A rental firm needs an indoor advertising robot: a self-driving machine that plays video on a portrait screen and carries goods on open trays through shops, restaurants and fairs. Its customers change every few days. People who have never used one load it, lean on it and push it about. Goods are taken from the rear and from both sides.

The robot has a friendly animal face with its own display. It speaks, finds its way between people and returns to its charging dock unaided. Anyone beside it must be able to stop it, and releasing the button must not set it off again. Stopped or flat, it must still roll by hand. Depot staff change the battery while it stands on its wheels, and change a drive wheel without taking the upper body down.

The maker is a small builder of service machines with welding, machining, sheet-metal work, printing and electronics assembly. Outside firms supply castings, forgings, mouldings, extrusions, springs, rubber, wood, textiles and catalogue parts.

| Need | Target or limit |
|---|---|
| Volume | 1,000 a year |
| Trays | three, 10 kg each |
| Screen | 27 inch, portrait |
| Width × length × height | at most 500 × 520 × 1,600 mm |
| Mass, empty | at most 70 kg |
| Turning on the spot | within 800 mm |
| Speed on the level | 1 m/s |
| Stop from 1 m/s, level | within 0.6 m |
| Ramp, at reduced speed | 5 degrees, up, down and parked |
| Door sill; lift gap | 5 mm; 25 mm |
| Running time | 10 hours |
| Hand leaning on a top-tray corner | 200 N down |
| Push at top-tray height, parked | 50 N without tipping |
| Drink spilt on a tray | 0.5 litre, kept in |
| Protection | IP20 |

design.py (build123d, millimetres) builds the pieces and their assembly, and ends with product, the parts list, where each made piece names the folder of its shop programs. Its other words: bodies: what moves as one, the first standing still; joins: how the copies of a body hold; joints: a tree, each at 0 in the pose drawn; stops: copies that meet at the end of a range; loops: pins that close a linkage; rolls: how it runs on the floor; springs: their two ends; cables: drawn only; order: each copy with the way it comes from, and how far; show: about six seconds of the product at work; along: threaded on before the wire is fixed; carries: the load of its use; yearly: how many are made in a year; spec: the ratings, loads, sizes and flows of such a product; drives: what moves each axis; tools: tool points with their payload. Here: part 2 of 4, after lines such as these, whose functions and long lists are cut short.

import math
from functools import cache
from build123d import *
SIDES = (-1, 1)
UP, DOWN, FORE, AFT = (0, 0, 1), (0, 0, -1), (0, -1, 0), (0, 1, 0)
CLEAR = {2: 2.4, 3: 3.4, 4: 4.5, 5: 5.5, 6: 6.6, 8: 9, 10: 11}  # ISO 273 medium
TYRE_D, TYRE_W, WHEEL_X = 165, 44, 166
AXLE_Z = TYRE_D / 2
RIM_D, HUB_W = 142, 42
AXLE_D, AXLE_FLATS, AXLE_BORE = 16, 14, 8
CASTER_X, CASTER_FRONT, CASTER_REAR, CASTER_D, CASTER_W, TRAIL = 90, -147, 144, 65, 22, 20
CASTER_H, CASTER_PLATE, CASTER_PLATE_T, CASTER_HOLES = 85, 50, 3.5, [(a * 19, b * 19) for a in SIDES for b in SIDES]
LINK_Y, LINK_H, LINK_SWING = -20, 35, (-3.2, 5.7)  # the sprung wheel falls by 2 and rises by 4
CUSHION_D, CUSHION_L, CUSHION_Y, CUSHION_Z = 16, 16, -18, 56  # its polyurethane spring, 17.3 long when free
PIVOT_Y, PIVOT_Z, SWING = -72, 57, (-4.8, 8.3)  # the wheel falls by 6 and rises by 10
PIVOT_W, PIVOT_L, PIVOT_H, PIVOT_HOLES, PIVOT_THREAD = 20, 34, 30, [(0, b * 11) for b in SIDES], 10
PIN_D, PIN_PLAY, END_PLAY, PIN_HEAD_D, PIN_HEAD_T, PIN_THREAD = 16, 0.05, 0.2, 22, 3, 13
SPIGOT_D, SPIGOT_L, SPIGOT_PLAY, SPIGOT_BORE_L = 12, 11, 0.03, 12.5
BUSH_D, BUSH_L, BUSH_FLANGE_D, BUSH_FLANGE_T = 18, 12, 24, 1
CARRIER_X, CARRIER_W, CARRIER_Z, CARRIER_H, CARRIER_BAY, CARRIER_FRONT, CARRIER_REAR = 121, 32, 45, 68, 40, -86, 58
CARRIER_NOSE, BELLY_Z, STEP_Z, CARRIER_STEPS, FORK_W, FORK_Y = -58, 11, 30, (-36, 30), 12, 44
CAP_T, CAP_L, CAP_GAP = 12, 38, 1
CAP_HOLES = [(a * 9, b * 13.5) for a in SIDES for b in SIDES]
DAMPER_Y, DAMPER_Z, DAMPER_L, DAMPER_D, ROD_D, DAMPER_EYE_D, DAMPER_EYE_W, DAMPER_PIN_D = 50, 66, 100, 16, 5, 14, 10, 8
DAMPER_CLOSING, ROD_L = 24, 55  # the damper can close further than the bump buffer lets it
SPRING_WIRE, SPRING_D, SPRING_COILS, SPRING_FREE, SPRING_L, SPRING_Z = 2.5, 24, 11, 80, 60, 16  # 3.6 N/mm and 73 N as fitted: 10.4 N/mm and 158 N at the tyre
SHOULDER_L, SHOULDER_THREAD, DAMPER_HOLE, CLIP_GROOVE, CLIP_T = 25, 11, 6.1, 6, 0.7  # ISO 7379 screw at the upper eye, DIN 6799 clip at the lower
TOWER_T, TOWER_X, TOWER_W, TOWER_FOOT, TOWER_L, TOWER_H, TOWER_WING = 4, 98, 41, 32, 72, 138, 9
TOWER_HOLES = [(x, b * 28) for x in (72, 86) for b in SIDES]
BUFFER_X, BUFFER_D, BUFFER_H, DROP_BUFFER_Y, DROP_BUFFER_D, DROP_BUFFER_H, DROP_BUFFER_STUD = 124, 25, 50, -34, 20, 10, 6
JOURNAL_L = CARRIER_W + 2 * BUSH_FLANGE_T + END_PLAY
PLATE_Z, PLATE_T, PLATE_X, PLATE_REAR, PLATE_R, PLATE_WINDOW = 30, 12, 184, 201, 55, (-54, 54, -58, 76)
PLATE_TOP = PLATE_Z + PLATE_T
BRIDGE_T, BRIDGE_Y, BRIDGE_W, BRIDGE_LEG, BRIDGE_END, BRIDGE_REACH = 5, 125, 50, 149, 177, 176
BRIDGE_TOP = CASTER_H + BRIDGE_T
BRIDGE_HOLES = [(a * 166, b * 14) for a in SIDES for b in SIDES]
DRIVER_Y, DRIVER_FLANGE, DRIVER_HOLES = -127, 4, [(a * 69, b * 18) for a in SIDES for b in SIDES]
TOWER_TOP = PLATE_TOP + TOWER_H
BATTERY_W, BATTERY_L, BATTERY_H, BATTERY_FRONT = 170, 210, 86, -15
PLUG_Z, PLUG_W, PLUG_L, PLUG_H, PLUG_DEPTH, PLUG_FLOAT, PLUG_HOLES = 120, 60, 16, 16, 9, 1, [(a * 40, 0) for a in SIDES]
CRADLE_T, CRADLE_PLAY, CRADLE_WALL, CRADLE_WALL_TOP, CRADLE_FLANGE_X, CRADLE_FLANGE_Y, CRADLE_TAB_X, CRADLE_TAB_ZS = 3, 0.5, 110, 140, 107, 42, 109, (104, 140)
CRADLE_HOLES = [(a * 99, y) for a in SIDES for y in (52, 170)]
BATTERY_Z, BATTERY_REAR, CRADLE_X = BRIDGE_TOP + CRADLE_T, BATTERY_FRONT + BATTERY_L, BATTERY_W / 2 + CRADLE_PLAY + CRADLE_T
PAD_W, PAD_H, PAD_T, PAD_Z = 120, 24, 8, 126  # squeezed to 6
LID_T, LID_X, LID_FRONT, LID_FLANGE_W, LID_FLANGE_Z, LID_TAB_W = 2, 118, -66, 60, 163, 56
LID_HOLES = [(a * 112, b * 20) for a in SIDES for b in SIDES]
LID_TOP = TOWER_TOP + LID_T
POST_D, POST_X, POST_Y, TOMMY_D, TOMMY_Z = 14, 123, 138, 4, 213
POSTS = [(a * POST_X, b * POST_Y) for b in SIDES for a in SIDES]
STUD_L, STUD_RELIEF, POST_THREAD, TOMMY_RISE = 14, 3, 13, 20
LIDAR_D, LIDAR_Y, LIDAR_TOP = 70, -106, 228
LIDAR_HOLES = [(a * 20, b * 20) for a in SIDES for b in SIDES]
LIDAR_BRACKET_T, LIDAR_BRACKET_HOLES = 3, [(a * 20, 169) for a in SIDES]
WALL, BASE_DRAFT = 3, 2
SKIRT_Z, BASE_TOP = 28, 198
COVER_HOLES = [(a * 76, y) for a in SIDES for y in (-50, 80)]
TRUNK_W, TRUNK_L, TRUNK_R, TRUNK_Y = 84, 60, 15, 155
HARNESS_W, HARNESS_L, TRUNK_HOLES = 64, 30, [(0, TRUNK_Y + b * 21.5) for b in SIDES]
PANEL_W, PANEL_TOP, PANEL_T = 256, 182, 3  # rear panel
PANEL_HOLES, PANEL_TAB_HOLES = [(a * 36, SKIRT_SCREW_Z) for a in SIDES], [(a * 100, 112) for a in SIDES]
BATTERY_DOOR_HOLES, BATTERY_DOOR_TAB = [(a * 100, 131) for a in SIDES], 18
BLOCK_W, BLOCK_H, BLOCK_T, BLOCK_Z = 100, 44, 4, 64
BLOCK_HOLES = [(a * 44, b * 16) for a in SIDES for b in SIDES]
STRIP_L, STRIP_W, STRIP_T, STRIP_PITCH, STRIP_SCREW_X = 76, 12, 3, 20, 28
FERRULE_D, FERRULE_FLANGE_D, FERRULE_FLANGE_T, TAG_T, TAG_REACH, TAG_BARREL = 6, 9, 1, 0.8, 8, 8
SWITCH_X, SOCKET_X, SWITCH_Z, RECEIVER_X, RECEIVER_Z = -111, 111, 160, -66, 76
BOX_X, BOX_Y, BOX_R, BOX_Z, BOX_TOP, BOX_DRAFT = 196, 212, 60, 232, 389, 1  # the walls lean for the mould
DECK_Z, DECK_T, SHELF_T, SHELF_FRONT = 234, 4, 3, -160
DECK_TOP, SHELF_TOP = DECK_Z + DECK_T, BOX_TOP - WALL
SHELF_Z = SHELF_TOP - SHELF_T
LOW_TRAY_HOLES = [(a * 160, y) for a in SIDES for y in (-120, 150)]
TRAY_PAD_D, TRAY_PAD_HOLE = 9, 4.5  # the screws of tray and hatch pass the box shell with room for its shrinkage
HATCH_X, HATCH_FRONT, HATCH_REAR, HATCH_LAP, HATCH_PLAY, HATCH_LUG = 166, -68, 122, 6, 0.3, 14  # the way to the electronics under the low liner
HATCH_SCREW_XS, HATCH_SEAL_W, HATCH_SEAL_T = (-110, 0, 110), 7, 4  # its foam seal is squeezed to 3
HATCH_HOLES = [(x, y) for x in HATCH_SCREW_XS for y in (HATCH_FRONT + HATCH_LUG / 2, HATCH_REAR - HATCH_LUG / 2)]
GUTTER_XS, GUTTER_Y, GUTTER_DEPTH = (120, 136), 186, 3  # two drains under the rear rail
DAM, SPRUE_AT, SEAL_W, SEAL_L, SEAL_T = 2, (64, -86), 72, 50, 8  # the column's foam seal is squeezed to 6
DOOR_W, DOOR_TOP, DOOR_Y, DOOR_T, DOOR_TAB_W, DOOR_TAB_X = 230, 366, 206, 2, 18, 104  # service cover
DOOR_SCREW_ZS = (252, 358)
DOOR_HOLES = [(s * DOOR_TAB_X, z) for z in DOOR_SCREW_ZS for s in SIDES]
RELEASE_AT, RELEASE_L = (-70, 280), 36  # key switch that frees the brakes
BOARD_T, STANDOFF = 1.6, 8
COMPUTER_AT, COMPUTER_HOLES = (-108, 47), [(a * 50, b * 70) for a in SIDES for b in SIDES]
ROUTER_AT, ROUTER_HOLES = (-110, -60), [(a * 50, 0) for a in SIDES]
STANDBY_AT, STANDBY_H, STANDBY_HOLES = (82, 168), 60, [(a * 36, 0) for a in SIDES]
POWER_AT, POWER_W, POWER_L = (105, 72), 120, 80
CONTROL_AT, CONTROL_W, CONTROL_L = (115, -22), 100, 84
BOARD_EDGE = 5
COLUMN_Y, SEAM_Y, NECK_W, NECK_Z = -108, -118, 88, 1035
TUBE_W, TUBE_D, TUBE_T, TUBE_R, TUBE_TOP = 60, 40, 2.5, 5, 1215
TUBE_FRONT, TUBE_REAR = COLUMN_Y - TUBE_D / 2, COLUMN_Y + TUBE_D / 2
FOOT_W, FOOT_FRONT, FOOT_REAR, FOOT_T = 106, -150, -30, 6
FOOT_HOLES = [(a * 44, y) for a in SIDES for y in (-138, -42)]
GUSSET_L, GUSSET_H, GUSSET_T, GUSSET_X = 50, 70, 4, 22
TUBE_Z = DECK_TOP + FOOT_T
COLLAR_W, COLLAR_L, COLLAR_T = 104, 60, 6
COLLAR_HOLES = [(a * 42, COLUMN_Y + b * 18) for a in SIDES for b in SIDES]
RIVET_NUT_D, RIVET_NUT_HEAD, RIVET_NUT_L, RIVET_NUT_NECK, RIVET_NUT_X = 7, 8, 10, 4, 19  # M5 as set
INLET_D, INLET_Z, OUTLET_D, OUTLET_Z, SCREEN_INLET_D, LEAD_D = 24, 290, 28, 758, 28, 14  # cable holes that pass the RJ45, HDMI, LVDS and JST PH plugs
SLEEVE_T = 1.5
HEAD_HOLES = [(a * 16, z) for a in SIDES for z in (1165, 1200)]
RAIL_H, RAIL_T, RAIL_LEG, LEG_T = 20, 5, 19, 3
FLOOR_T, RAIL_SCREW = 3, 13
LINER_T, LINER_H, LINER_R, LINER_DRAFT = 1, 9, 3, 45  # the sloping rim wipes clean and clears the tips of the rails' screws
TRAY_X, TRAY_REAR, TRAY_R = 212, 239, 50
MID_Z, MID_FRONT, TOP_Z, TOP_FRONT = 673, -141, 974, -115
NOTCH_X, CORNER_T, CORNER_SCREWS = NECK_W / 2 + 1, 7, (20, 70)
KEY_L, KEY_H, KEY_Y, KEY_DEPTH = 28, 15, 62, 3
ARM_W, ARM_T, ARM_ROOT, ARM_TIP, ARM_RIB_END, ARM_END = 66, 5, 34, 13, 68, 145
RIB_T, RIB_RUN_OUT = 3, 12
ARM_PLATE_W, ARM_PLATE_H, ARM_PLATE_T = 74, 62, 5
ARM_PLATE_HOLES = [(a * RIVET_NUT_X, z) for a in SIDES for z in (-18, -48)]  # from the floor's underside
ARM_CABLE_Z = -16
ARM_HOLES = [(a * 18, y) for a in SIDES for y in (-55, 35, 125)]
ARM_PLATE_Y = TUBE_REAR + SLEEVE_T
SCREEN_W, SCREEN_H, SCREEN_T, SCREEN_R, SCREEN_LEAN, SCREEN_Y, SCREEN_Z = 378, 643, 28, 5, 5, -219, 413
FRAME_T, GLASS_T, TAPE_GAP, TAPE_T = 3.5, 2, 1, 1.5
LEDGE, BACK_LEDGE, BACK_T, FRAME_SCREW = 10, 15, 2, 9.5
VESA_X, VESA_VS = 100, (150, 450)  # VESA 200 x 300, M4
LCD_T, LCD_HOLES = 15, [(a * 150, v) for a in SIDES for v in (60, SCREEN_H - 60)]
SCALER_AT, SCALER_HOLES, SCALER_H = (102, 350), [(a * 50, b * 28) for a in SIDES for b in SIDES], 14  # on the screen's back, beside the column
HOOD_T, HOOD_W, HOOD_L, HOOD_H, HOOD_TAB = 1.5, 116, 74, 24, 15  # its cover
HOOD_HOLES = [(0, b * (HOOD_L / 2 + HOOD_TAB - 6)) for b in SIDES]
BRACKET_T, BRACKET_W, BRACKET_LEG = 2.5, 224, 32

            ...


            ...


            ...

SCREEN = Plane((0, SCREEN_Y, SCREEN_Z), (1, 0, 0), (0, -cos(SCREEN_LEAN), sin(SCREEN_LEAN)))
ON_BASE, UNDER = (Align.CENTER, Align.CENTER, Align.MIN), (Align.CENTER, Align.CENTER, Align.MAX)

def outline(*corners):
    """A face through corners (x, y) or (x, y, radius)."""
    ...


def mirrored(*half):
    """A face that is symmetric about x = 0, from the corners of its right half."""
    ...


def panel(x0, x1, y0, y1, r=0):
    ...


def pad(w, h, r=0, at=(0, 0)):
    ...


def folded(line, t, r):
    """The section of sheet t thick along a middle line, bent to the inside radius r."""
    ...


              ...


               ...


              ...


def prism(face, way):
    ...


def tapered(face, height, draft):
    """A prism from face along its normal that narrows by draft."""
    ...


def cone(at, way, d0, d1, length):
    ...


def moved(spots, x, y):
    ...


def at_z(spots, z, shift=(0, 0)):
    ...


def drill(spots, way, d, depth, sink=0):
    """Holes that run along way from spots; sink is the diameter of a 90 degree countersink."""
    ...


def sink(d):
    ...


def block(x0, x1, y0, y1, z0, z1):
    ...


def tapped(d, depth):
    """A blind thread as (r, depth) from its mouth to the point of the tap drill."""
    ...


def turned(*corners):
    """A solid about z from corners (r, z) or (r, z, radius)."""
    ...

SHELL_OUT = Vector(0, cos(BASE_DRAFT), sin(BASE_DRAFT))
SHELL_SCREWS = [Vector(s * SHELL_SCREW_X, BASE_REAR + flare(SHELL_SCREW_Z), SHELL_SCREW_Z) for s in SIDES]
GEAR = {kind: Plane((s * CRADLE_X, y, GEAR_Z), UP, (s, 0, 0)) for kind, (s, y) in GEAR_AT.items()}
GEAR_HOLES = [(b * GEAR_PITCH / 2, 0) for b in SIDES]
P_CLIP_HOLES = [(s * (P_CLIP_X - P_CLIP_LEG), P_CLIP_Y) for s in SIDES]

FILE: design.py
def bridge(end, casters, threads=()):
    """A hat across the bottom plate that carries two casters and two posts; end is -1 at the front and 1 at the rear. Its origin lies on the plate's middle."""
    t, h, y, edge = BRIDGE_T, BRIDGE_TOP - PLATE_TOP, end * BRIDGE_Y, end * (BRIDGE_Y + BRIDGE_W / 2)
    half = [(BRIDGE_LEG, h - t / 2), (BRIDGE_LEG, t / 2), (BRIDGE_END, t / 2)]
    with BuildPart() as hat:
        extrude(across(y) * folded([(-x, z) for x, z in reversed(half)] + half, t, t), BRIDGE_W / 2, both=True)
        extrude(level(h - t) * mirrored((BRIDGE_LEG - 2 * t, edge), (POST_X - 3, end * BRIDGE_REACH, 10)), t, dir=UP)
        drill(at_z(BRIDGE_HOLES, 0, (0, y)), UP, CLEAR[6], t)
        drill([(s * POST_X, end * POST_Y, h) for s in SIDES], DOWN, CLEAR[8], t)
        for spots, d in (*[(moved(CASTER_HOLES, s * CASTER_X, casters), 5) for s in SIDES], *threads):
            drill(at_z(spots, h), DOWN, d, t)
    return hat.part


def make_caster_bridge(): return bridge(-1, CASTER_FRONT, [(moved(DRIVER_HOLES, 0, DRIVER_Y), 4), (P_CLIP_HOLES, 3)])
def make_rear_bridge(): return bridge(1, CASTER_REAR)


def post_profile(length, stud):
    r, c = POST_D / 2, 0.5
    foot = [(0, -STUD_L), (3, -STUD_L), (4, 1 - STUD_L), (4, -STUD_RELIEF), (3.1, -STUD_RELIEF), (3.1, 0)] if stud else tapped(8, POST_THREAD)[::-1]
    return [*foot, (r - c, 0), (r, c), (r, length - c), (r - c, length), *[(x, length - z) for x, z in tapped(8, POST_THREAD)]]


def make_base_post():
    with BuildPart() as post:
        add(turned(*post_profile(DECK_Z - BRIDGE_TOP, False)))
        drill([(0, -POST_D, TOMMY_Z - BRIDGE_TOP)], AFT, TOMMY_D, 2 * POST_D)
    return post.part


def make_box_post():
    with BuildPart() as post:
        add(turned(*post_profile(SHELF_Z - DECK_TOP, True)))
        drill([(0, -POST_D, TOMMY_RISE)], AFT, TOMMY_D, 2 * POST_D)
    return post.part


def make_suspension_tower():
    """It holds the bump buffer, under which its origin lies, and the battery's lid; +x points to the wheel. Of its two wings the rear one takes the damper."""
    t, web, eye, axle = TOWER_T, TOWER_X - BUFFER_X, DAMPER_Z + DAMPER_L - PLATE_TOP, AXLE_Z - PLATE_TOP
    y, tip, top = TOWER_L / 2, DAMPER_Y + TOWER_WING, TOWER_H - t - 5
    with BuildPart() as tower:
        extrude(across(0) * folded([(web - TOWER_FOOT, t / 2), (web + t / 2, t / 2), (web + t / 2, TOWER_H - t / 2), (web + TOWER_W, TOWER_H - t / 2)], t, 5), y, both=True)
        extrude(along(web) * mirrored((y, eye - 40), (tip, eye - TOWER_WING, 6), (tip, eye + TOWER_WING, 6), (y + 6, eye + TOWER_WING, 2), (y + 2, top - 2), (y, top - 2)), t, dir=(1, 0, 0))
        extrude(along(web) * pad(34, 48, 10, (0, axle)), t, dir=(1, 0, 0), mode=Mode.SUBTRACT)  # for the motor's lead and plug
        drill([(web, s * DAMPER_Y, eye) for s in SIDES], (1, 0, 0), DAMPER_HOLE, t)
        drill([(0, 0, TOWER_H)], DOWN, CLEAR[6], t)
        drill(at_z(TOWER_HOLES, 0, (-BUFFER_X, 0)), UP, 4, t)
        drill([(x - BUFFER_X, y, TOWER_H) for x, y in LID_HOLES if x > 0], DOWN, 4, t)
    return tower.part


PIVOT_RISE, LEAD_IN = PIVOT_Z - PLATE_TOP, 0.4


def make_pivot_block():
    """+x points to the carrier; a screw from behind draws the pin's shoulder against this face."""
    x, r = PIVOT_W / 2, SPIGOT_D / 2
    with BuildPart() as stand:
        Box(PIVOT_W, PIVOT_L, PIVOT_H, align=ON_BASE)
        bore = turned((0, 0), (r + LEAD_IN, 0), (r, LEAD_IN), (r, SPIGOT_BORE_L), (0, SPIGOT_BORE_L + r * tan(31)))  # H7
        add(Location(Plane((x, 0, PIVOT_RISE), z_dir=(-1, 0, 0))) * bore, mode=Mode.SUBTRACT)
        drill([(-x, 0, PIVOT_RISE)], (1, 0, 0), CLEAR[6], PIVOT_W, sink(6))
        with Locations(at_z(PIVOT_HOLES, 0)):
            add(turned((0, 0), *tapped(6, PIVOT_THREAD)), mode=Mode.SUBTRACT)
    return stand.part


def make_pivot_pin():
    """z = 0 is the shoulder between spigot and journal."""
    spigot, journal, head = (SPIGOT_D - SPIGOT_PLAY) / 2, (PIN_D - PIN_PLAY) / 2, PIN_HEAD_D / 2
    with BuildPart() as pin:
        add(turned(*[(r, z - SPIGOT_L) for r, z in tapped(6, PIN_THREAD)[::-1]], (spigot - LEAD_IN, -SPIGOT_L), (spigot, LEAD_IN - SPIGOT_L), (spigot, 0), (journal - LEAD_IN, 0), (journal, LEAD_IN),
                   (journal, JOURNAL_L), (head, JOURNAL_L), (head, JOURNAL_L + PIN_HEAD_T), (0, JOURNAL_L + PIN_HEAD_T)))
    return pin.part


SEAT_Z = AXLE_Z - CARRIER_Z + AXLE_FLATS / 2
BAY_Z, CAP_THREAD = SEAT_Z - AXLE_FLATS + CAP_GAP, 14


def make_wheel_carrier():
    """The trailing arm; its origin lies under the axle, and its forked tail takes the damper.
    The axle's upper flat bears on the floor of the slot; the cap stands 1 off the carrier and squeezes the lower flat."""
    bay, x, (front, rear) = CARRIER_BAY / 2, CARRIER_W / 2, CARRIER_STEPS
    side = outline((CARRIER_FRONT, 0), (CARRIER_NOSE, 0), (CARRIER_NOSE, BELLY_Z), (-bay, BELLY_Z), (-bay, BAY_Z), (bay, BAY_Z), (bay, BELLY_Z), (CARRIER_REAR, BELLY_Z),
                   (CARRIER_REAR, STEP_Z), (rear, STEP_Z), (rear, CARRIER_H), (front, CARRIER_H), (front, STEP_Z), (CARRIER_FRONT, STEP_Z))
    with BuildPart() as carrier:
        extrude(along(0) * side, x, both=True)
        Box(CARRIER_W, AXLE_D + 0.1, SEAT_Z, align=ON_BASE, mode=Mode.SUBTRACT)
        extrude(panel(-FORK_W / 2, FORK_W / 2, FORK_Y - FORK_W / 2, CARRIER_REAR + FORK_W, FORK_W / 2), STEP_Z, mode=Mode.SUBTRACT)
        for s in SIDES:
            drill([(s * x, PIVOT_Y, PIVOT_Z - CARRIER_Z)], (-s, 0, 0), BUSH_D, CARRIER_W, BUSH_D + 2 * LEAD_IN)  # H7
            drill([(s * x, DAMPER_Y, DAMPER_Z - CARRIER_Z)], (-s, 0, 0), DAMPER_PIN_D, CARRIER_W, DAMPER_PIN_D + 2 * LEAD_IN)  # H7
        with Locations(at_z(CAP_HOLES, BAY_Z)):
            add(turned((0, 0), *tapped(5, CAP_THREAD)), mode=Mode.SUBTRACT)
    return carrier.part


def make_suspension_spring():
    return tube(SPRING_D - 2 * SPRING_WIRE, SPRING_D, SPRING_L)


def make_axle_cap():
    with BuildPart() as cap:
        extrude(pad(CARRIER_W, CAP_L, 3), CAP_T)
        drill(at_z(CAP_HOLES, 0), UP, CLEAR[5], CAP_T)
    return cap.part


def make_battery_box():
    """A channel that lies on the rear bridge and hangs from the lid. Its front wall holds the plug, its sides the switchgear, and two tabs the rear panel and the door."""
    t, x, z = CRADLE_T, CRADLE_X - CRADLE_T / 2, BRIDGE_TOP + CRADLE_T / 2
    front, knee, top = BATTERY_FRONT - CRADLE_PLAY - t / 2, BATTERY_FRONT - CRADLE_PLAY + t, TOWER_TOP - 2 * t
    with BuildPart() as box:
        extrude(across(knee) * folded([(-x, top), (-x, z), (x, z), (x, top)], t, t), BATTERY_REAR - knee, dir=AFT)
        extrude(along(0) * folded([(knee + 1, z), (front, z), (front, CRADLE_WALL_TOP)], t, t), CRADLE_WALL / 2, both=True)
        for s in SIDES:
            flange = folded([(s * x, top - 1), (s * x, TOWER_TOP - t / 2), (s * CRADLE_FLANGE_X, TOWER_TOP - t / 2)], t, t)
            extrude(across(CRADLE_FLANGE_Y) * flange, BATTERY_REAR - CRADLE_FLANGE_Y - 2 * t, dir=AFT)
            tab = folded([(s * x, BATTERY_REAR - 1), (s * x, PLATE_REAR - t / 2), (s * CRADLE_TAB_X, PLATE_REAR - t / 2)], t, t)
            extrude(level(CRADLE_TAB_ZS[0]) * tab, CRADLE_TAB_ZS[1] - CRADLE_TAB_ZS[0], dir=UP)
        extrude(across(front) * pad(PLUG_W + 2 * PLUG_FLOAT, PLUG_L + 2 * PLUG_FLOAT, 3, (0, PLUG_Z)), t, both=True, mode=Mode.SUBTRACT)
        drill(on_face(moved(PLUG_HOLES, 0, PLUG_Z), front - t / 2), AFT, 3, t)
        drill(at_z(CRADLE_HOLES, TOWER_TOP), DOWN, 4, t)
        drill(on_face(PANEL_TAB_HOLES + BATTERY_DOOR_HOLES, PLATE_REAR), FORE, 4, t)
        for seat in GEAR.values():
            drill([seat.from_local_coords(p) for p in GEAR_HOLES], -seat.z_dir, 4, t)
    return box.part


def make_battery_lid():
    """It ties the towers and the battery box together and carries the top cover. Its front flange takes the lidar's bracket, and its rear tab both base shells."""
    t, z, y = LID_T, TOWER_TOP + LID_T / 2, TOWER_L / 2
    tab = SHELL_SCREWS[1] - SHELL_OUT * (WALL + t / 2)
    def lean(z): return tab.Y - (z - tab.Z) * tan(BASE_DRAFT), z
    front, rear = LID_FRONT + 2 * t, lean(z)[0] - 2 * t
    with BuildPart() as lid:
        with BuildSketch(level(TOWER_TOP)):
            add(mirrored((84, front, 8), (LID_X, -y + 4, 8), (LID_X, y - 4, 4), (CRADLE_FLANGE_X, CRADLE_FLANGE_Y, 4), (CRADLE_FLANGE_X, rear, 10)))
            add(tie_slots([(x, -40) for x in (-52, 0, 52)]), mode=Mode.SUBTRACT)
        extrude(amount=t)
        extrude(along(0) * folded([(front + 1, z), (LID_FRONT + t / 2, z), (LID_FRONT + t / 2, LID_FLANGE_Z)], t, t), LID_FLANGE_W / 2, both=True)
        extrude(along(0) * folded([(rear - 1, z), lean(z), lean(BASE_TOP - WALL - 0.5)], t, t), LID_TAB_W / 2, both=True)
        drill(at_z(LID_HOLES + CRADLE_HOLES, TOWER_TOP), UP, CLEAR[4], t)
        drill(at_z(COVER_HOLES, TOWER_TOP), UP, 4.2, t)
        drill(on_face(LIDAR_BRACKET_HOLES, LID_FRONT), AFT, 3, t)
        drill([p - SHELL_OUT * WALL for p in SHELL_SCREWS], -SHELL_OUT, 3, t)
    return lid.part


def make_lidar_bracket():
    """Two screws from the front free it, and the lidar sinks through the top cover and comes out ahead."""
    t, y = LIDAR_BRACKET_T, LID_FRONT - LIDAR_BRACKET_T / 2
    with BuildPart() as bracket:
        extrude(along(0) * folded([(LIDAR_Y - LID_FLANGE_W / 2, LID_TOP - t / 2), (y, LID_TOP - t / 2), (y, LID_FLANGE_Z)], t, t), LID_FLANGE_W / 2, both=True)
        drill(at_z(LIDAR_HOLES, LID_TOP, (0, LIDAR_Y)), DOWN, CLEAR[3], t)
        drill(on_face(LIDAR_BRACKET_HOLES, LID_FRONT), FORE, CLEAR[3], t)
    return bracket.part


def make_battery_pad():
    """On the door; it keeps the pack on its plug."""
    with BuildPart() as cushion:
        extrude(pad(PAD_W, PAD_H, 4), PAD_T)
    return cushion.part


def battery_doorway(out, top):
    """The battery door seen from behind, with a tab for each of its screws."""
    x, z = BATTERY_DOOR_HOLES[1]
    side, tip, half = CRADLE_X - 2 + out, x + 8 + out, BATTERY_DOOR_TAB / 2 + out
    return mirrored((side, BATTERY_Z - 1 - out, 2 + out), (side, z - half, 2 - out), (tip, z - half, 3 + out), (tip, z + half, 3 + out), (side, z + half, 2 - out), (side, top, 2))


def make_battery_door():
    """Flush in the rear panel; x across, y the height."""
    with BuildPart() as door:
        extrude(battery_doorway(0, PANEL_TOP), PANEL_T)
        drill(at_z(BATTERY_DOOR_HOLES, 0), UP, CLEAR[4], PANEL_T)
    return door.part


def make_rear_panel():
    """It frames the battery door, and carries the dock's contacts, the main switch and the charging socket; x across, y the height."""
    with BuildPart() as sheet:
        with BuildSketch():
            add(mirrored((PANEL_W / 2, PLATE_Z, 2), (PANEL_W / 2, PANEL_TOP, 10)))
            add([battery_doorway(0.5, PANEL_TOP + 10), pad(2 * STRIP_SCREW_X + 16, STRIP_PITCH + 16, 4, (0, BLOCK_Z)), pad(*ROCKER_HOLE, 0, (SWITCH_X, SWITCH_Z))], mode=Mode.SUBTRACT)
        extrude(amount=PANEL_T)
        drill([(SOCKET_X, SWITCH_Z, 0), (RECEIVER_X, RECEIVER_Z, 0)], UP, 16.2, PANEL_T)
        drill(at_z(BLOCK_HOLES, 0, (0, BLOCK_Z)), UP, 3, PANEL_T)
        drill(at_z(PANEL_HOLES + PANEL_TAB_HOLES, 0), UP, CLEAR[4], PANEL_T)
    return sheet.part


ROCKER_HOLE = (22.2, 30.2)
STRIP_HOLES = [(a * STRIP_SCREW_X, b * STRIP_PITCH / 2) for b in SIDES for a in SIDES]


def make_contact_block():
    """It only insulates: each strip, its brass ferrules and its lug are clamped metal to metal through it."""
    with BuildPart() as carrier:
        extrude(pad(BLOCK_W, BLOCK_H, 4), BLOCK_T)
        drill(at_z(BLOCK_HOLES, 0), UP, CLEAR[3], BLOCK_T)
        drill(at_z(STRIP_HOLES, 0), UP, FERRULE_D + 0.2, BLOCK_T)
    return carrier.part


def make_contact_strip():
    with BuildPart() as strip:
        extrude(pad(STRIP_L, STRIP_W, 4), STRIP_T)
        drill([(s * STRIP_SCREW_X, 0, STRIP_T) for s in SIDES], DOWN, CLEAR[3], STRIP_T, sink(3))
    return strip.part


# ---------------------------------------------------------------- box
def box_plan(out):
    return pad(2 * (BOX_X + out), 2 * (BOX_Y + out), BOX_R + out)


BOX_FLARE = (BOX_TOP - BOX_Z) / 2 * tan(BOX_DRAFT)


def hatch_plan(out):
    return panel(-HATCH_X - out, HATCH_X + out, HATCH_FRONT - out, HATCH_REAR + out, 8 + out)


def hatch_way():
    """The opening under the hatch, with a lug for each of its screws."""
    def edge(y, way): return [c for x in HATCH_SCREW_XS[::way] for c in ((x - way * HATCH_LUG / 2, y, 2), (x - way * HATCH_LUG / 2, y + way * HATCH_LUG, 6),
                                                                       (x + way * HATCH_LUG / 2, y + way * HATCH_LUG, 6), (x + way * HATCH_LUG / 2, y, 2))]
    return outline((-HATCH_X, HATCH_FRONT, 8), *edge(HATCH_FRONT, 1), (HATCH_X, HATCH_FRONT, 8), (HATCH_X, HATCH_REAR, 8), *edge(HATCH_REAR, -1), (-HATCH_X, HATCH_REAR, 8))


def gutter(side, out):
    return panel(side * (GUTTER_XS[0] - out), side * (GUTTER_XS[1] + out), GUTTER_Y - out, BOX_Y + 20, 3 + out)


POST_PAD_D = 16.4 + 2 * DAM


def box_bodies():
    """The box shell's outside, its room, its openings from above, and the doorway from below. A dam round each opening turns what is spilt to two gutters at the rear."""
    def column_way(out): return pad(COLLAR_W - 4 + 2 * out, COLLAR_L - 8 + 2 * out, 6 + out, (0, COLUMN_Y))
    dams = [tapered(level(BOX_TOP - 1) * shape(DAM + 0.3), LEG_T + 1, 2).cut(tapered(level(SHELF_TOP - 1) * shape(0), 9, -2)) for shape in (hatch_plan, column_way)]
    pads = [cone((x, y, BOX_TOP - 1), UP, d + 0.2, d, LEG_T + 1) for spots, d in ((POSTS, POST_PAD_D), (LOW_TRAY_HOLES + HATCH_HOLES, TRAY_PAD_D), ([SPRUE_AT], 6.6)) for x, y in spots]
    outer = tapered(level(BOX_Z) * box_plan(BOX_FLARE), BOX_TOP - BOX_Z, BOX_DRAFT).fuse(*dams, *pads)
    outer = outer.cut(*[tapered(level(BOX_TOP - GUTTER_DEPTH) * gutter(s, 0), 6, -2) for s in SIDES])
    room = tapered(level(BOX_Z - 1) * box_plan(BOX_FLARE - WALL), SHELF_TOP - BOX_Z + 1, BOX_DRAFT).cut(*[tapered(level(SHELF_TOP - GUTTER_DEPTH) * gutter(s, 2.5), 6, -2) for s in SIDES])
    holes = [*[tapered(level(SHELF_TOP - 1) * shape, 9, -2) for shape in (hatch_way(), column_way(0))], *[cone((x, y, SHELF_TOP - 1), UP, 16, 16.4, 9) for x, y in POSTS],
             *[cone((x, y, SHELF_TOP - 1), UP, TRAY_PAD_HOLE, TRAY_PAD_HOLE + 0.2, 9) for x, y in LOW_TRAY_HOLES + HATCH_HOLES]]
    doorway = prism(across(DOOR_Y - 4) * mirrored((DOOR_W / 2 + 3, BOX_Z - 4), (DOOR_W / 2 + 0.6, DOOR_TOP + 0.6, 6)), (0, 20, 0))
    return outer, room, holes, doorway


def make_box_shell():
    outer, room, holes, doorway = box_bodies()
    with BuildPart() as shell:
        add(outer)
        add(room, mode=Mode.SUBTRACT)
        add([*holes, doorway], mode=Mode.SUBTRACT)
    return shell.part


def make_service_cover():
    """It closes the back of the box, lets the warm air out and holds the brake release"""
    with BuildPart() as cover:
        with BuildSketch():
            add(mirrored((DOOR_W / 2, BOX_Z, 2), (DOOR_W / 2, DOOR_TOP, 6)))
            add([pad(4, 36, 1.5, (x, DOOR_TOP - 32)) for x in range(-80, 81, 10)], mode=Mode.SUBTRACT)
        extrude(amount=DOOR_T)
        drill(at_z(DOOR_HOLES, 0), UP, CLEAR[3], DOOR_T)
        drill([(*RELEASE_AT, 0)], UP, 16.2, DOOR_T)
    return cover.part


def door_tabs(t, z):
    """Two tabs at the rear edge of a deck of thickness t, tapped at the height z over its underside."""
    y, end = DOOR_Y - t / 2, z + math.copysign(7, z)
    for s in SIDES:
        extrude(along(s * DOOR_TAB_X) * folded([(DOOR_Y - 4 * t, t / 2), (y, t / 2), (y, end)], t, t), DOOR_TAB_W / 2, both=True)
        drill([(s * DOOR_TAB_X, DOOR_Y, z)], FORE, 3, t)


def tie_slots(spots):
    """Pairs of slots for cable ties."""
    return [pad(4, 6, 1, (x + s * 6, y)) for x, y in spots for s in SIDES]


def board_holes(w, l):
    return [(a * (w / 2 - BOARD_EDGE), b * (l / 2 - BOARD_EDGE)) for a in SIDES for b in SIDES]


BOARD_HOLES = at_z(board_holes(POWER_W, POWER_L), 0, POWER_AT) + at_z(board_holes(CONTROL_W, CONTROL_L), 0, CONTROL_AT)
UNIT_HOLES = at_z(COMPUTER_HOLES, 0, COMPUTER_AT) + at_z(ROUTER_HOLES, 0, ROUTER_AT) + at_z(STANDBY_HOLES, 0, STANDBY_AT)


def make_deck():
    with BuildPart() as deck:
        with BuildSketch():
            add(box_plan(-WALL - 0.7))
            add([pad(HARNESS_W, HARNESS_L, 10, (0, TRUNK_Y)), panel(-DOOR_W / 2 - 4, DOOR_W / 2 + 4, DOOR_Y - 2 * DECK_T - 1, BOX_Y + 10, 2)], mode=Mode.SUBTRACT)
            add([pad(6, 90, 2.5, (x, 50)) for x in range(-36, 37, 12)] + [pad(6, 36, 2.5, (x, -178)) for x in range(-84, 85, 12)], mode=Mode.SUBTRACT)  # air for the computer's fan
            add(tie_slots([(-20, 122), (20, 122), (0, -14)]), mode=Mode.SUBTRACT)
        extrude(amount=DECK_T)
        door_tabs(DECK_T, DOOR_SCREW_ZS[0] - DECK_Z)
        drill(at_z(POSTS, 0), UP, CLEAR[8], DECK_T)
        drill(at_z(FOOT_HOLES, 0) + UNIT_HOLES, UP, 4, DECK_T)
        drill(BOARD_HOLES, UP, 4.2, DECK_T)
        drill(at_z(TRUNK_HOLES, 0), UP, CLEAR[3], DECK_T)
    return deck.part


def make_tray_deck():
    t, x = SHELF_T, BOX_X - WALL - 3
    with BuildPart() as shelf:
        with BuildSketch():
            add(mirrored((x, SHELF_FRONT, 30), (x, DOOR_Y - 2 * t - 1, BOX_R - 6)))
            add([pad(TUBE_W + 2, TUBE_D + 2, TUBE_R, (0, COLUMN_Y)), hatch_way(), *[gutter(s, 3.5) for s in SIDES]], mode=Mode.SUBTRACT)
        extrude(amount=t)
        door_tabs(t, DOOR_SCREW_ZS[1] - SHELF_Z)
        drill(at_z(COLLAR_HOLES, 0), UP, CLEAR[5], t)
        drill(at_z(POSTS, 0), UP, CLEAR[8], t)
        drill(at_z(LOW_TRAY_HOLES + HATCH_HOLES, 0), UP, 3, t)
    return shelf.part


def bare_board(w, l):
    with BuildPart() as board:
        extrude(pad(w, l, 3), BOARD_T)
        drill(at_z(board_holes(w, l), 0), UP, 3.2, BOARD_T)
    return board.part


def make_power_board():
    return bare_board(POWER_W, POWER_L)

def make_control_board():
    return bare_board(CONTROL_W, CONTROL_L)


# ---------------------------------------------------------------- column
def screen_back(v, x=0):
    return SCREEN.from_local_coords((x, v, -SCREEN_T))


ARM_ZS = (MID_Z + LEG_T, TOP_Z + LEG_T)
ARM_SCREWS = [(x, z + dz) for z in ARM_ZS for x, dz in ARM_PLATE_HOLES]
ARM_LEADS = [(0, z + ARM_CABLE_Z) for z in ARM_ZS]
BRACKET_DROP = 36
BRACKET_SCREWS = [(s * RIVET_NUT_X, round(screen_back(v).Z) - BRACKET_DROP) for v in VESA_VS for s in SIDES]
SLEEVE_Z = BOX_TOP + LEG_T + FLOOR_T + 0.3


def on_face(spots, y, z=0):
    return [(x, y, h - z) for x, h in spots]


def make_column_tube():
    with BuildPart() as tube:
        with BuildSketch():
            RectangleRounded(TUBE_W, TUBE_D, TUBE_R)
            RectangleRounded(TUBE_W - 2 * TUBE_T, TUBE_D - 2 * TUBE_T, TUBE_R - TUBE_T, mode=Mode.SUBTRACT)
        extrude(amount=TUBE_TOP - TUBE_Z)
        for at, way, d in tube_holes():
            drill([at], way, d, TUBE_T, RIVET_NUT_HEAD if d == RIVET_NUT_D else 0)
    return tube.part


def tube_holes():
    """Mouth, way and size of each hole in the column's rear and front walls."""
    rear = (ARM_SCREWS, RIVET_NUT_D), (ARM_LEADS[1:], LEAD_D), ([(0, INLET_Z)], INLET_D), (HEAD_HOLES, 11)
    front = (BRACKET_SCREWS, RIVET_NUT_D), ([(0, OUTLET_Z)], OUTLET_D), (HEAD_HOLES, CLEAR[5])
    return [(at, way, d) for wall, way in ((rear, FORE), (front, AFT)) for spots, d in wall for at in on_face(spots, -way[1] * TUBE_D / 2, TUBE_Z)]


def make_column_collar():
    with BuildPart() as collar:
        with BuildSketch():
            add(pad(COLLAR_W, COLLAR_L, 8, (0, COLUMN_Y)))
            add(pad(TUBE_W + 0.4, TUBE_D + 0.4, TUBE_R, (0, COLUMN_Y)), mode=Mode.SUBTRACT)
        extrude(amount=COLLAR_T)
        drill(at_z(COLLAR_HOLES, 0), UP, 5, COLLAR_T)
    return collar.part


def tube_plan(out):
    return pad(TUBE_W + 2 * out, TUBE_D + 2 * out, TUBE_R + out, (0, COLUMN_Y))


def make_column_gasket():
    """It hugs the tube between the tray deck and the low floor."""
    with BuildPart() as gasket:
        extrude((pad(SEAL_W, SEAL_L, 6, (0, COLUMN_Y)) - tube_plan(-0.3)).faces()[0], SEAL_T, dir=UP)
    return gasket.part


def make_column_foot():
    with BuildPart() as foot:
        extrude(panel(-FOOT_W / 2, FOOT_W / 2, FOOT_FRONT, FOOT_REAR, 8), FOOT_T)
        drill(at_z(FOOT_HOLES, 0), UP, CLEAR[4], FOOT_T)
    return foot.part


def make_column_gusset():
    with BuildPart() as gusset:
        extrude(outline((7, 0), (GUSSET_L, 0), (GUSSET_L, 8), (8, GUSSET_H), (0, GUSSET_H), (0, 7)), GUSSET_T)
    return gusset.part


def sleeve(face, way, r, holes):
    """Half of the column's cover: a channel that reaches to the seam; the brackets or the arms clamp it to one face of the tube."""
    x, y, edge = (NECK_W - SLEEVE_T) / 2, face + way[1] * SLEEVE_T / 2, SEAM_Y + way[1] * 0.2
    with BuildPart() as cover:
        extrude(level(SLEEVE_Z) * folded([(-x, edge), (-x, y), (x, y), (x, edge)], SLEEVE_T, r), NECK_Z - 0.5 - SLEEVE_Z)
        for spots, d in holes:
            drill(on_face(spots, face), way, d, SLEEVE_T)
    return cover.part


def make_column_front_cover():
    return sleeve(TUBE_FRONT, FORE, 2.5, [(BRACKET_SCREWS, CLEAR[5]), ([(0, OUTLET_Z)], OUTLET_D)])


def make_column_rear_cover():
    return sleeve(TUBE_REAR, AFT, 8, [(ARM_SCREWS, CLEAR[5]), (ARM_LEADS[1:], LEAD_D)])


# ---------------------------------------------------------------- trays
def make_tray_arm():
    """A flat tongue under the tray's floor, whose underside is z = 0."""
    with BuildPart() as arm:
        extrude(mirrored((ARM_W / 2, ARM_PLATE_Y + ARM_PLATE_T), (ARM_W / 2, ARM_END, 8)), ARM_T, dir=DOWN)
        drill(at_z(ARM_HOLES, 0), DOWN, 3, ARM_T)
    return arm.part


def make_arm_rib():
    """Welded under each edge of the tongue; it tapers to the rear and runs out without a step."""
    root = ARM_PLATE_Y + ARM_PLATE_T
    with BuildPart() as rib:
        extrude(outline((root, -ARM_T), (root, -ARM_ROOT), (ARM_RIB_END, -ARM_TIP, 20), (ARM_RIB_END + RIB_RUN_OUT, -ARM_T)), RIB_T)
    return rib.part


def make_arm_plate():
    with BuildPart() as plate:
        extrude(mirrored((ARM_PLATE_W / 2, -ARM_PLATE_H, 8), (ARM_PLATE_W / 2, 0, 1)), ARM_PLATE_T)
        drill(at_z(ARM_PLATE_HOLES, 0), UP, CLEAR[5], ARM_PLATE_T)
        drill([(0, ARM_CABLE_Z, 0)], UP, LEAD_D, ARM_PLATE_T)
    return plate.part


RAIL_SECTION = [(0, 0), (RAIL_LEG, 0), (RAIL_LEG, LEG_T), (RAIL_T, LEG_T), (RAIL_T, RAIL_H - 0.8), (RAIL_T - 0.8, RAIL_H), (0.8, RAIL_H), (0, RAIL_H - 0.8)]
RAIL_PLAY = 0.6
RAILS = {"low side": 2 * (BOX_Y - BOX_R), "low end": 2 * (BOX_X - BOX_R), "middle side": TRAY_REAR - MID_FRONT - 2 * TRAY_R,
         "top side": TRAY_REAR - TOP_FRONT - 2 * TRAY_R, "rear": 2 * (TRAY_X - TRAY_R), "front": TRAY_X - TRAY_R - NOTCH_X}
KEY_Z, KEY_WAY, KEY_WAY_H = RAIL_H / 2 + 0.5, 5, 7


def rail_holes(kind):
    end = RAILS[kind] / 2 - 25
    return [(x, RAIL_SCREW, 0) for x in ((-end, end) if kind in ("front", "top side") else (-end, 0, end))]


def rail(kind):
    """A tray's edge: x along it, y inward from its outer face."""
    with BuildPart() as edge:
        extrude(along(0) * outline(*RAIL_SECTION), (RAILS[kind] - RAIL_PLAY) / 2, both=True)
        drill(rail_holes(kind), UP, CLEAR[3], LEG_T, sink(3))
        if kind == "top side":
            with BuildSketch(across(KEY_DEPTH)), Locations((0, KEY_Z)):
                SlotOverall(KEY_L + 0.2, KEY_H + 0.2)
            extrude(amount=KEY_DEPTH, mode=Mode.SUBTRACT)
            extrude(mirrored((KEY_WAY / 2, RAIL_LEG), (KEY_WAY / 2, 1.5, 2)), KEY_WAY_H, mode=Mode.SUBTRACT)  # way of the key's lead
    return edge.part


def make_low_side_rail(): return rail("low side")
def make_low_end_rail(): return rail("low end")
def make_middle_side_rail(): return rail("middle side")
def make_top_side_rail(): return rail("top side")
def make_rear_rail(): return rail("rear")
def make_front_rail(): return rail("front")


def corner_holes(r):
    return [((r - RAIL_SCREW) * cos(a), (r - RAIL_SCREW) * sin(a), 0) for a in CORNER_SCREWS]


def quadrant(r0, r1, edge):
    with BuildSketch() as sector:
        Circle(r1)
        Circle(r0, mode=Mode.SUBTRACT)
        add(panel(edge, r1 + 1, edge, r1 + 1), mode=Mode.INTERSECT)
    return sector.sketch.faces()[0]


def corner_bodies(r):
    """A tray corner about the middle of its radius: the solid rim with its leg, and the groove that cores it from below."""
    outside = r + 1
    rim = tapered(quadrant(outside - CORNER_T, outside, 0), RAIL_H + 0.5, 0.6)
    rim = rim.fillet(1, rim.faces().sort_by(Axis.Z)[-1].edges().filter_by(GeomType.CIRCLE))
    leg = tapered(quadrant(r - RAIL_LEG, outside - 3, 0), LEG_T, 0.6)
    return rim.fuse(leg), tapered(level(-1) * quadrant(outside - CORNER_T + 2, outside - 2, 2.2), RAIL_H - 1, 0.6)


def corner(r):
    body, groove = corner_bodies(r)
    with BuildPart() as piece:
        add(body)
        add(groove, mode=Mode.SUBTRACT)
        drill(corner_holes(r), UP, CLEAR[3], LEG_T, sink(3))
    return piece.part


def make_low_corner(): return corner(BOX_R)
def make_tray_corner(): return corner(TRAY_R)


# Each tray: underside, half width, front, rear, corner radius
TRAYS = {"low": (BOX_TOP, BOX_X, -BOX_Y, BOX_Y, BOX_R), "middle": (MID_Z, TRAY_X, MID_FRONT, TRAY_REAR, TRAY_R), "top": (TOP_Z, TRAY_X, TOP_FRONT, TRAY_REAR, TRAY_R)}


def tray_corners(tray):
    z, x, front, rear, r = TRAYS[tray]
    return [Pos(*p, z) * Rot(0, 0, 90 * k) for k, p in enumerate([(x - r, rear - r), (r - x, rear - r), (r - x, front + r), (x - r, front + r)])]


def tray_rails(tray, kind=None):
    z, x, front, rear, r = TRAYS[tray]
    rails = [(f"{tray} side", Pos(s * x, (front + rear) / 2, z) * Rot(0, 0, s * 90)) for s in SIDES]
    rails += [("low end" if tray == "low" else "rear", Pos(0, rear, z) * Rot(0, 0, 180))]
    rails += [("low end", Pos(0, front, z))] if tray == "low" else [("front", Pos(s * (x - r + NOTCH_X) / 2, front, z)) for s in SIDES]
    return [place for k, place in rails if k == kind] if kind else rails


def tray_screws(tray):
    spots = [(place * Pos(p)).position for kind, place in tray_rails(tray) for p in rail_holes(kind)]
    return spots + [(place * Pos(p)).position for place in tray_corners(tray) for p in corner_holes(TRAYS[tray][4])]


def tray_plan(tray, *openings):
    z, x, front, rear, r = TRAYS[tray]
    inset = CORNER_T - 0.7
    return (panel(inset - x, x - inset, front + inset, rear - inset, r - inset) - openings).faces()[0]


def column_notch(tray):
    """The hole or notch round the column's covers."""
    around = SLEEVE_T + 0.8
    return panel(-NOTCH_X, NOTCH_X, TUBE_FRONT - around if tray == "low" else -200, TUBE_REAR + around, 3)


def floor(tray):
    openings = (tube_plan(0.8), hatch_plan(HATCH_LAP + HATCH_PLAY)) if tray == "low" else (column_notch(tray),)
    with BuildPart() as sheet:
        extrude(tray_plan(tray, *openings), FLOOR_T, dir=UP)
        drill([(p.X, p.Y, 0) for p in tray_screws(tray)], UP, 3, FLOOR_T)
        drill(at_z(LOW_TRAY_HOLES if tray == "low" else ARM_HOLES, FLOOR_T), DOWN, CLEAR[3], FLOOR_T, sink(3))
    return sheet.part


def make_low_hatch():
    """Flush in the low floor, under the liner; it lies on the dam and overhangs it onto its gasket."""
    with BuildPart() as hatch:
        extrude(hatch_plan(HATCH_LAP), FLOOR_T)
        drill(at_z(HATCH_HOLES, FLOOR_T), DOWN, CLEAR[3], FLOOR_T, sink(3))
    return hatch.part


def make_hatch_gasket():
    """Round the dam, under the seam between hatch and floor; it is notched for the rear posts' pads."""
    inside, reach = DAM + 0.6, POST_PAD_D / 2 + 0.1
    with BuildPart() as gasket:
        with BuildSketch():
            add(hatch_plan(inside + HATCH_SEAL_W))
            add(hatch_plan(inside), mode=Mode.SUBTRACT)
            add([outline((x - 14, y), (x - 5, y - reach), (x + 5, y - reach), (x + 14, y)) for x, y in POSTS[2:]], mode=Mode.SUBTRACT)
        extrude(amount=HATCH_SEAL_T)
    return gasket.part


def liner_pan(tray, depth, top=LINER_H):
    """A liner's outside, or with its thickness as depth its inside; the rim runs on round the column."""
    z, x, front, rear, r = TRAYS[tray]
    inset = depth / cos(LINER_DRAFT) - (top - LINER_H) * tan(LINER_DRAFT)
    edge, notch_x, notch_y = CORNER_T - 0.4 + inset, NOTCH_X + 0.5 + inset, TUBE_REAR + SLEEVE_T + 1.5 + inset
    rim = mirrored((notch_x, notch_y, 6 + inset), (notch_x, front + edge, 16 - inset), (x - edge, front + edge, r - edge), (x - edge, rear - edge, r - edge))
    pan = tapered(-(level(top) * rim), top - depth, LINER_DRAFT)
    return pan.fillet(LINER_R - depth, pan.faces().sort_by(Axis.Z)[0].edges())


def liner(tray):
    """One seamless pan that holds about a litre and lifts out for washing."""
    with BuildPart() as pan:
        add(liner_pan(tray, 0))
        add(liner_pan(tray, LINER_T), mode=Mode.SUBTRACT)
    return pan.part


def make_low_floor(): return floor("low")
def make_middle_floor(): return floor("middle")
def make_top_floor(): return floor("top")
def make_low_liner(): return liner("low")
def make_middle_liner(): return liner("middle")
def make_top_liner(): return liner("top")


# ---------------------------------------------------------------- advertising screen: x across, y up the lean, z out of the glass
BACK_Z, LEDGE_Z = BACK_T - SCREEN_T, -GLASS_T - TAPE_GAP
FRAME_SECTION = [(0, 0), (FRAME_T, 0), (FRAME_T, LEDGE_Z), (LEDGE, LEDGE_Z), (LEDGE, LEDGE_Z - 2), (FRAME_T, LEDGE_Z - 2), (FRAME_T, BACK_Z + 3.5),
                 (BACK_LEDGE, BACK_Z + 3.5), (BACK_LEDGE, BACK_Z), (FRAME_T, BACK_Z), (FRAME_T, -SCREEN_T), (0, -SCREEN_T)]
FRAME_SIDES = [Pos(s * SCREEN_W / 2, SCREEN_H / 2) * Rot(0, 0, s * 90) for s in SIDES]
FRAME_ENDS = [Location(), Pos(0, SCREEN_H) * Rot(0, 0, 180)]


def frame_holes(length):
    return [((length - 60) * (k / 3 - 0.5), FRAME_SCREW, BACK_Z) for k in range(4)]


FRAME_SCREWS = [(place * Pos(p)).position for places, length in ((FRAME_SIDES, SCREEN_H), (FRAME_ENDS, SCREEN_W)) for place in places for p in frame_holes(length)]
VESA_HOLES = [(s * VESA_X, v) for v in VESA_VS for s in SIDES]


def frame_bar(length):
    x = length / 2
    with BuildPart() as bar:
        extrude(along(0) * outline(*FRAME_SECTION), x, both=True)
        extrude(mirrored((x, 0), (x - 20, 20)), -SCREEN_T, mode=Mode.INTERSECT)  # mitres
        extrude(mirrored((x, 0, SCREEN_R), (x, 20)), -SCREEN_T, mode=Mode.INTERSECT)
        drill(frame_holes(length), UP, 3, 3.5)
    return bar.part


def make_frame_side(): return frame_bar(SCREEN_H)
def make_frame_end(): return frame_bar(SCREEN_W)


def screen_plan(inset, r):
    return pad(SCREEN_W - 2 * inset, SCREEN_H - 2 * inset, r, (0, SCREEN_H / 2))


def make_screen_back():
    with BuildPart() as back:
        with BuildSketch():
            add(screen_plan(FRAME_T + 0.3, 2))
            add([pad(4, 30, 1.5, (s * x, v)) for s in SIDES for x in range(60, 131, 10) for v in (50, SCREEN_H - 50)], mode=Mode.SUBTRACT)  # vents
        extrude(amount=BACK_T)
        for spots, d in (([(p.X, p.Y) for p in FRAME_SCREWS], CLEAR[3]), (LCD_HOLES, CLEAR[4]), (VESA_HOLES, 5.4), ([SCALER_AT], SCREEN_INLET_D)):
            drill(at_z(spots, 0), UP, d, BACK_T)
        drill(at_z(SCALER_HOLES + HOOD_HOLES, 0, SCALER_AT), UP, 4.2, BACK_T)
    return back.part


def make_scaler_cover():
    """A hood over the display driver board, open toward the column for the plugs; z = 0 lies on the screen's back."""
    t, x, y, top = HOOD_T, HOOD_W / 2, HOOD_L / 2, HOOD_H - HOOD_T / 2
    half = [(y, top), (y, t / 2), (y + HOOD_TAB, t / 2)]
    with BuildPart() as hood:
        extrude(along(0) * folded([(-v, z) for v, z in reversed(half)] + half, t, t), x, both=True)
        extrude(across(0) * folded([(x - 5, top), (x + 2.5 * t, top), (x + 2.5 * t, 1)], t, t), y - 1.5 * t, both=True)
        drill(at_z(HOOD_HOLES, 0), UP, CLEAR[3], t)
    return hood.part


def make_glass_gasket():
    with BuildPart() as gasket:
        extrude((screen_plan(FRAME_T + 0.5, 1) - screen_plan(LEDGE, 1)).faces()[0], TAPE_T, dir=UP)
    return gasket.part


def screen_bracket(v):
    """A Z between the column's front and the screen's back, which sets the lean."""
    t, y = BRACKET_T, TUBE_FRONT - SLEEVE_T
    top, knee = (SCREEN.from_local_coords((0, v + dv, -SCREEN_T - t / 2)) for dv in (12, -BRACKET_DROP / 2))
    with BuildPart() as bracket:
        extrude(along(0) * folded([(top.Y, top.Z), (knee.Y, knee.Z), (y - t / 2, knee.Z), (y - t / 2, knee.Z - BRACKET_LEG)], t, 2), BRACKET_W / 2, both=True)
        drill([screen_back(v, s * VESA_X) for s in SIDES], -SCREEN.z_dir, CLEAR[4], t)
        drill(on_face([p for p in BRACKET_SCREWS if abs(p[1] - knee.Z) < BRACKET_LEG], y), FORE, CLEAR[5], t)
    return bracket.part


def make_lower_screen_bracket(): return screen_bracket(VESA_VS[0])
def make_upper_screen_bracket(): return screen_bracket(VESA_VS[1])


# ---------------------------------------------------------------- bought units, drawn simply to catalogue sizes
AXLE_END = CARRIER_X - CARRIER_W / 2 - WHEEL_X
HUB_BEARINGS = (-HUB_W / 2, HUB_W / 2 - 12)  # 6003
SWIVEL_Z = CASTER_H - 11


def make_hub_stator():
    """Hollow axle with two flats, and the wound core of 27 teeth; z points out of the robot."""
    shoulder = AXLE_END + CARRIER_W
    with BuildPart() as stator:
        add(turned((AXLE_BORE / 2, AXLE_END), (AXLE_D / 2 - 0.5, AXLE_END), (AXLE_D / 2, AXLE_END + 0.5), (AXLE_D / 2, shoulder), (11, shoulder), (11, -HUB_W / 2 - 1), (8.5, -HUB_W / 2 - 1),
                   (8.5, -11), (11, -11), (11, -3), (38, -3), (38, -11), (58, -11), (58, 11), (38, 11), (38, 3), (11, 3), (11, 9), (8.5, 9), (8.5, HUB_W / 2 - 2.5), (0, HUB_W / 2 - 2.5), (0, -8), (AXLE_BORE / 2, -8)))
        add([block(-9, 9, *sorted((s * AXLE_FLATS / 2, s * 9)), AXLE_END, shoulder) for s in SIDES], mode=Mode.SUBTRACT)
        with PolarLocations(53, 27):
            Box(14, 3, 22, mode=Mode.SUBTRACT)
    return stator.part


def make_hub_rotor():
    """The drum with its two side covers."""
    r, w = RIM_D / 2, HUB_W / 2
    with BuildPart() as rotor:
        add(turned((17.5, -w), (r, -w), (r, w), (0, w), (0, w - 2), (17.5, w - 2), (17.5, w - 12), (21, w - 12), (21, w - 3), (62, w - 3), (62, 3 - w), (21, 3 - w), (21, 10 - w), (17.5, 10 - w)))
    return rotor.part


def tube(bore, outside, length):
    with BuildPart() as piece:
        add(turned((bore / 2, 0), (outside / 2, 0), (outside / 2, length), (bore / 2, length)))
    return piece.part


def make_hub_magnets():
    with BuildPart() as magnets:
        add(turned((58.6, -11), (62, -11), (62, 11), (58.6, 11)))
        with PolarLocations(59, 30):
            Box(4, 1.5, 22, mode=Mode.SUBTRACT)
    return magnets.part


def make_tyre():
    r, w = TYRE_D / 2, TYRE_W / 2
    with BuildPart() as tyre:
        add(turned((RIM_D / 2, -w), (r - 3, -w, 8), (r, -6), (r, 6), (r - 3, w, 8), (RIM_D / 2, w)))
    return tyre.part


def hexagon(flats):
    return outline(*[(flats / 2 / cos(30) * cos(a), flats / 2 / cos(30) * sin(a)) for a in range(0, 360, 60)])


def make_caster_stem():
    """The top plate with its kingpin and upper race."""
    under = CASTER_H - CASTER_PLATE_T
    with BuildPart() as stem:
        add(turned((0, SWIVEL_Z - 4), (5, SWIVEL_Z - 4), (5, SWIVEL_Z + 0.1), (19, SWIVEL_Z + 0.1, 2), (19, under), (0, under)))
        extrude(level(under) * pad(CASTER_PLATE, CASTER_PLATE, 5), CASTER_PLATE_T)
        drill(at_z(CASTER_HOLES, under), UP, CLEAR[5], CASTER_PLATE_T)
    return stem.part


def make_caster_fork():
    top, axle = SWIVEL_Z, CASTER_D / 2
    with BuildPart() as fork:
        add(turned((5.05, top - 4), (19, top - 4), (19, top), (5.05, top)))
        for x in (-CASTER_W / 2 - 3, CASTER_W / 2 + 1):
            extrude(along(x) * outline((-12, top - 3), (TRAIL - 8, axle - 7, 6), (TRAIL + 8, axle - 7, 6), (TRAIL + 5, axle + 18), (12, top - 3)), 2)
        add(cone((-CASTER_W / 2 - 3, TRAIL, axle), (1, 0, 0), 6, 6, CASTER_W + 6))
    return fork.part


def make_sprung_fork():
    """The crown with its two stops, and a leg that reaches round the spring to the link's pivot."""
    top, axle, x, front = SWIVEL_Z, CASTER_D / 2, CASTER_W / 2 + 0.8, CUSHION_Y - CUSHION_L
    def stop(y, angle): return LINK_Y + (y - LINK_Y) * cos(angle) - LINK_H * sin(angle)
    with BuildPart() as fork:
        add(turned((5.05, top - 4), (19, top - 4), (19, top), (5.05, top)))
        extrude(along(0) * folded([(-8, top - 2), (front - 2, top - 2), (front - 2, axle + 6), (LINK_Y, axle)], 4, 1), x, both=True)
        add([block(-x, x, front, stop(CUSHION_Y, LINK_SWING[1]), top - 9, top - 3), block(-x, x, stop(CUSHION_Y + 3, LINK_SWING[0]), -9, top - 9, top - 3)])
        add([cone((-x, LINK_Y, axle), (1, 0, 0), 11, 11, 2 * x), cone((-x - 2.2, LINK_Y, axle), (1, 0, 0), 6, 6, 2 * x + 4.4)])
    return fork.part


def make_caster_link():
    """A bell crank: the wheel rises at one end and squeezes the spring with the other."""
    axle, x = CASTER_D / 2, CASTER_W / 2 + 1
    cheek = outline((LINK_Y - 6, axle - 6, 5), (TRAIL + 6, axle - 6, 5), (TRAIL + 6, axle + 5, 5), (CUSHION_Y + 3, axle + LINK_H), (CUSHION_Y, axle + LINK_H), (LINK_Y - 6, axle + 5, 5))
    with BuildPart() as link:
        for side in (-x - 2, x):
            extrude(along(side) * cheek, 2, dir=(1, 0, 0))
        add([block(-x, x, CUSHION_Y, CUSHION_Y + 3, CUSHION_Z - CUSHION_D / 2 - 1, axle + LINK_H), cone((-x, TRAIL, axle), (1, 0, 0), 6, 6, 2 * x)])
        drill([(-x - 2, LINK_Y, axle)], (1, 0, 0), 6.1, 2 * x + 4)
    return link.part


def make_caster_wheel():
    r, w = CASTER_D / 2, CASTER_W / 2
    with BuildPart() as wheel:
        add(turned((3.05, -w - 0.8), (8, -w - 0.8), (8, 2 - w), (23, 2 - w), (23, -w), (r, -w, 7), (r, w, 7), (23, w), (23, w - 2), (8, w - 2), (8, w + 0.8), (3.05, w + 0.8)))
    return wheel.part


def flanged(bore, outside, length, flange_d, flange_t, lead_in=0):
    """A bush that runs from z = 0 down, with its flange above."""
    r = bore / 2
    mouth = [(r + lead_in, flange_t), (r, flange_t - lead_in)] if lead_in else [(r, flange_t)]
    with BuildPart() as bush:
        add(turned((r, -length), (outside / 2, -length), (outside / 2, 0), (flange_d / 2, 0), (flange_d / 2, flange_t), *mouth))
    return bush.part


def damper_eye(z):
    """A bushed eye whose axis runs along x at the height z."""
    add(cone((-DAMPER_EYE_W / 2, 0, z), (1, 0, 0), DAMPER_EYE_D, DAMPER_EYE_D, DAMPER_EYE_W))
    drill([(-DAMPER_EYE_W / 2, 0, z)], (1, 0, 0), DAMPER_PIN_D + 0.05, DAMPER_EYE_W)


SEAT_R, SPRING_PILOT_R, ROD_THREAD = SPRING_D / 2 + 1, SPRING_D / 2 - SPRING_WIRE - 0.5, (SPRING_Z - 8, SPRING_Z + 2)


def make_damper_body():
    """With the upper eye and spring seat; the damper's origin is its lower eye."""
    r, seat, mouth, neck = DAMPER_D / 2, SPRING_Z + SPRING_L, ROD_THREAD[1] + DAMPER_CLOSING, DAMPER_L - DAMPER_EYE_D / 2
    with BuildPart() as body:
        add(turned((ROD_D / 2 + 0.05, mouth), (r, mouth), (r, seat - 3), (SPRING_PILOT_R, seat - 3), (SPRING_PILOT_R, seat), (SEAT_R, seat), (SEAT_R, seat + 3), (r, seat + 3), (r, neck - 3),
                   (4, neck - 1), (4, neck + 2), (0, neck + 2), (0, neck - 5), (ROD_D / 2 + 0.05, neck - 5)))
        damper_eye(DAMPER_L)
    return body.part


def make_damper_rod():
    with BuildPart() as rod:
        add(cone((0, 0, ROD_THREAD[0]), UP, ROD_D, ROD_D, ROD_L))
    return rod.part


def make_damper_foot():
    """The lower eye and spring seat; it screws onto the rod behind the spring."""
    with BuildPart() as foot:
        add(turned((0, 5), (4.5, 5), (4.5, SPRING_Z - 2), (SEAT_R, SPRING_Z - 2), (SEAT_R, SPRING_Z), (SPRING_PILOT_R, SPRING_Z), (SPRING_PILOT_R, ROD_THREAD[1]), (0, ROD_THREAD[1])))
        drill([(0, 0, ROD_THREAD[1])], DOWN, ROD_D, ROD_THREAD[1] - ROD_THREAD[0] + 1)
        damper_eye(0)
    return foot.part
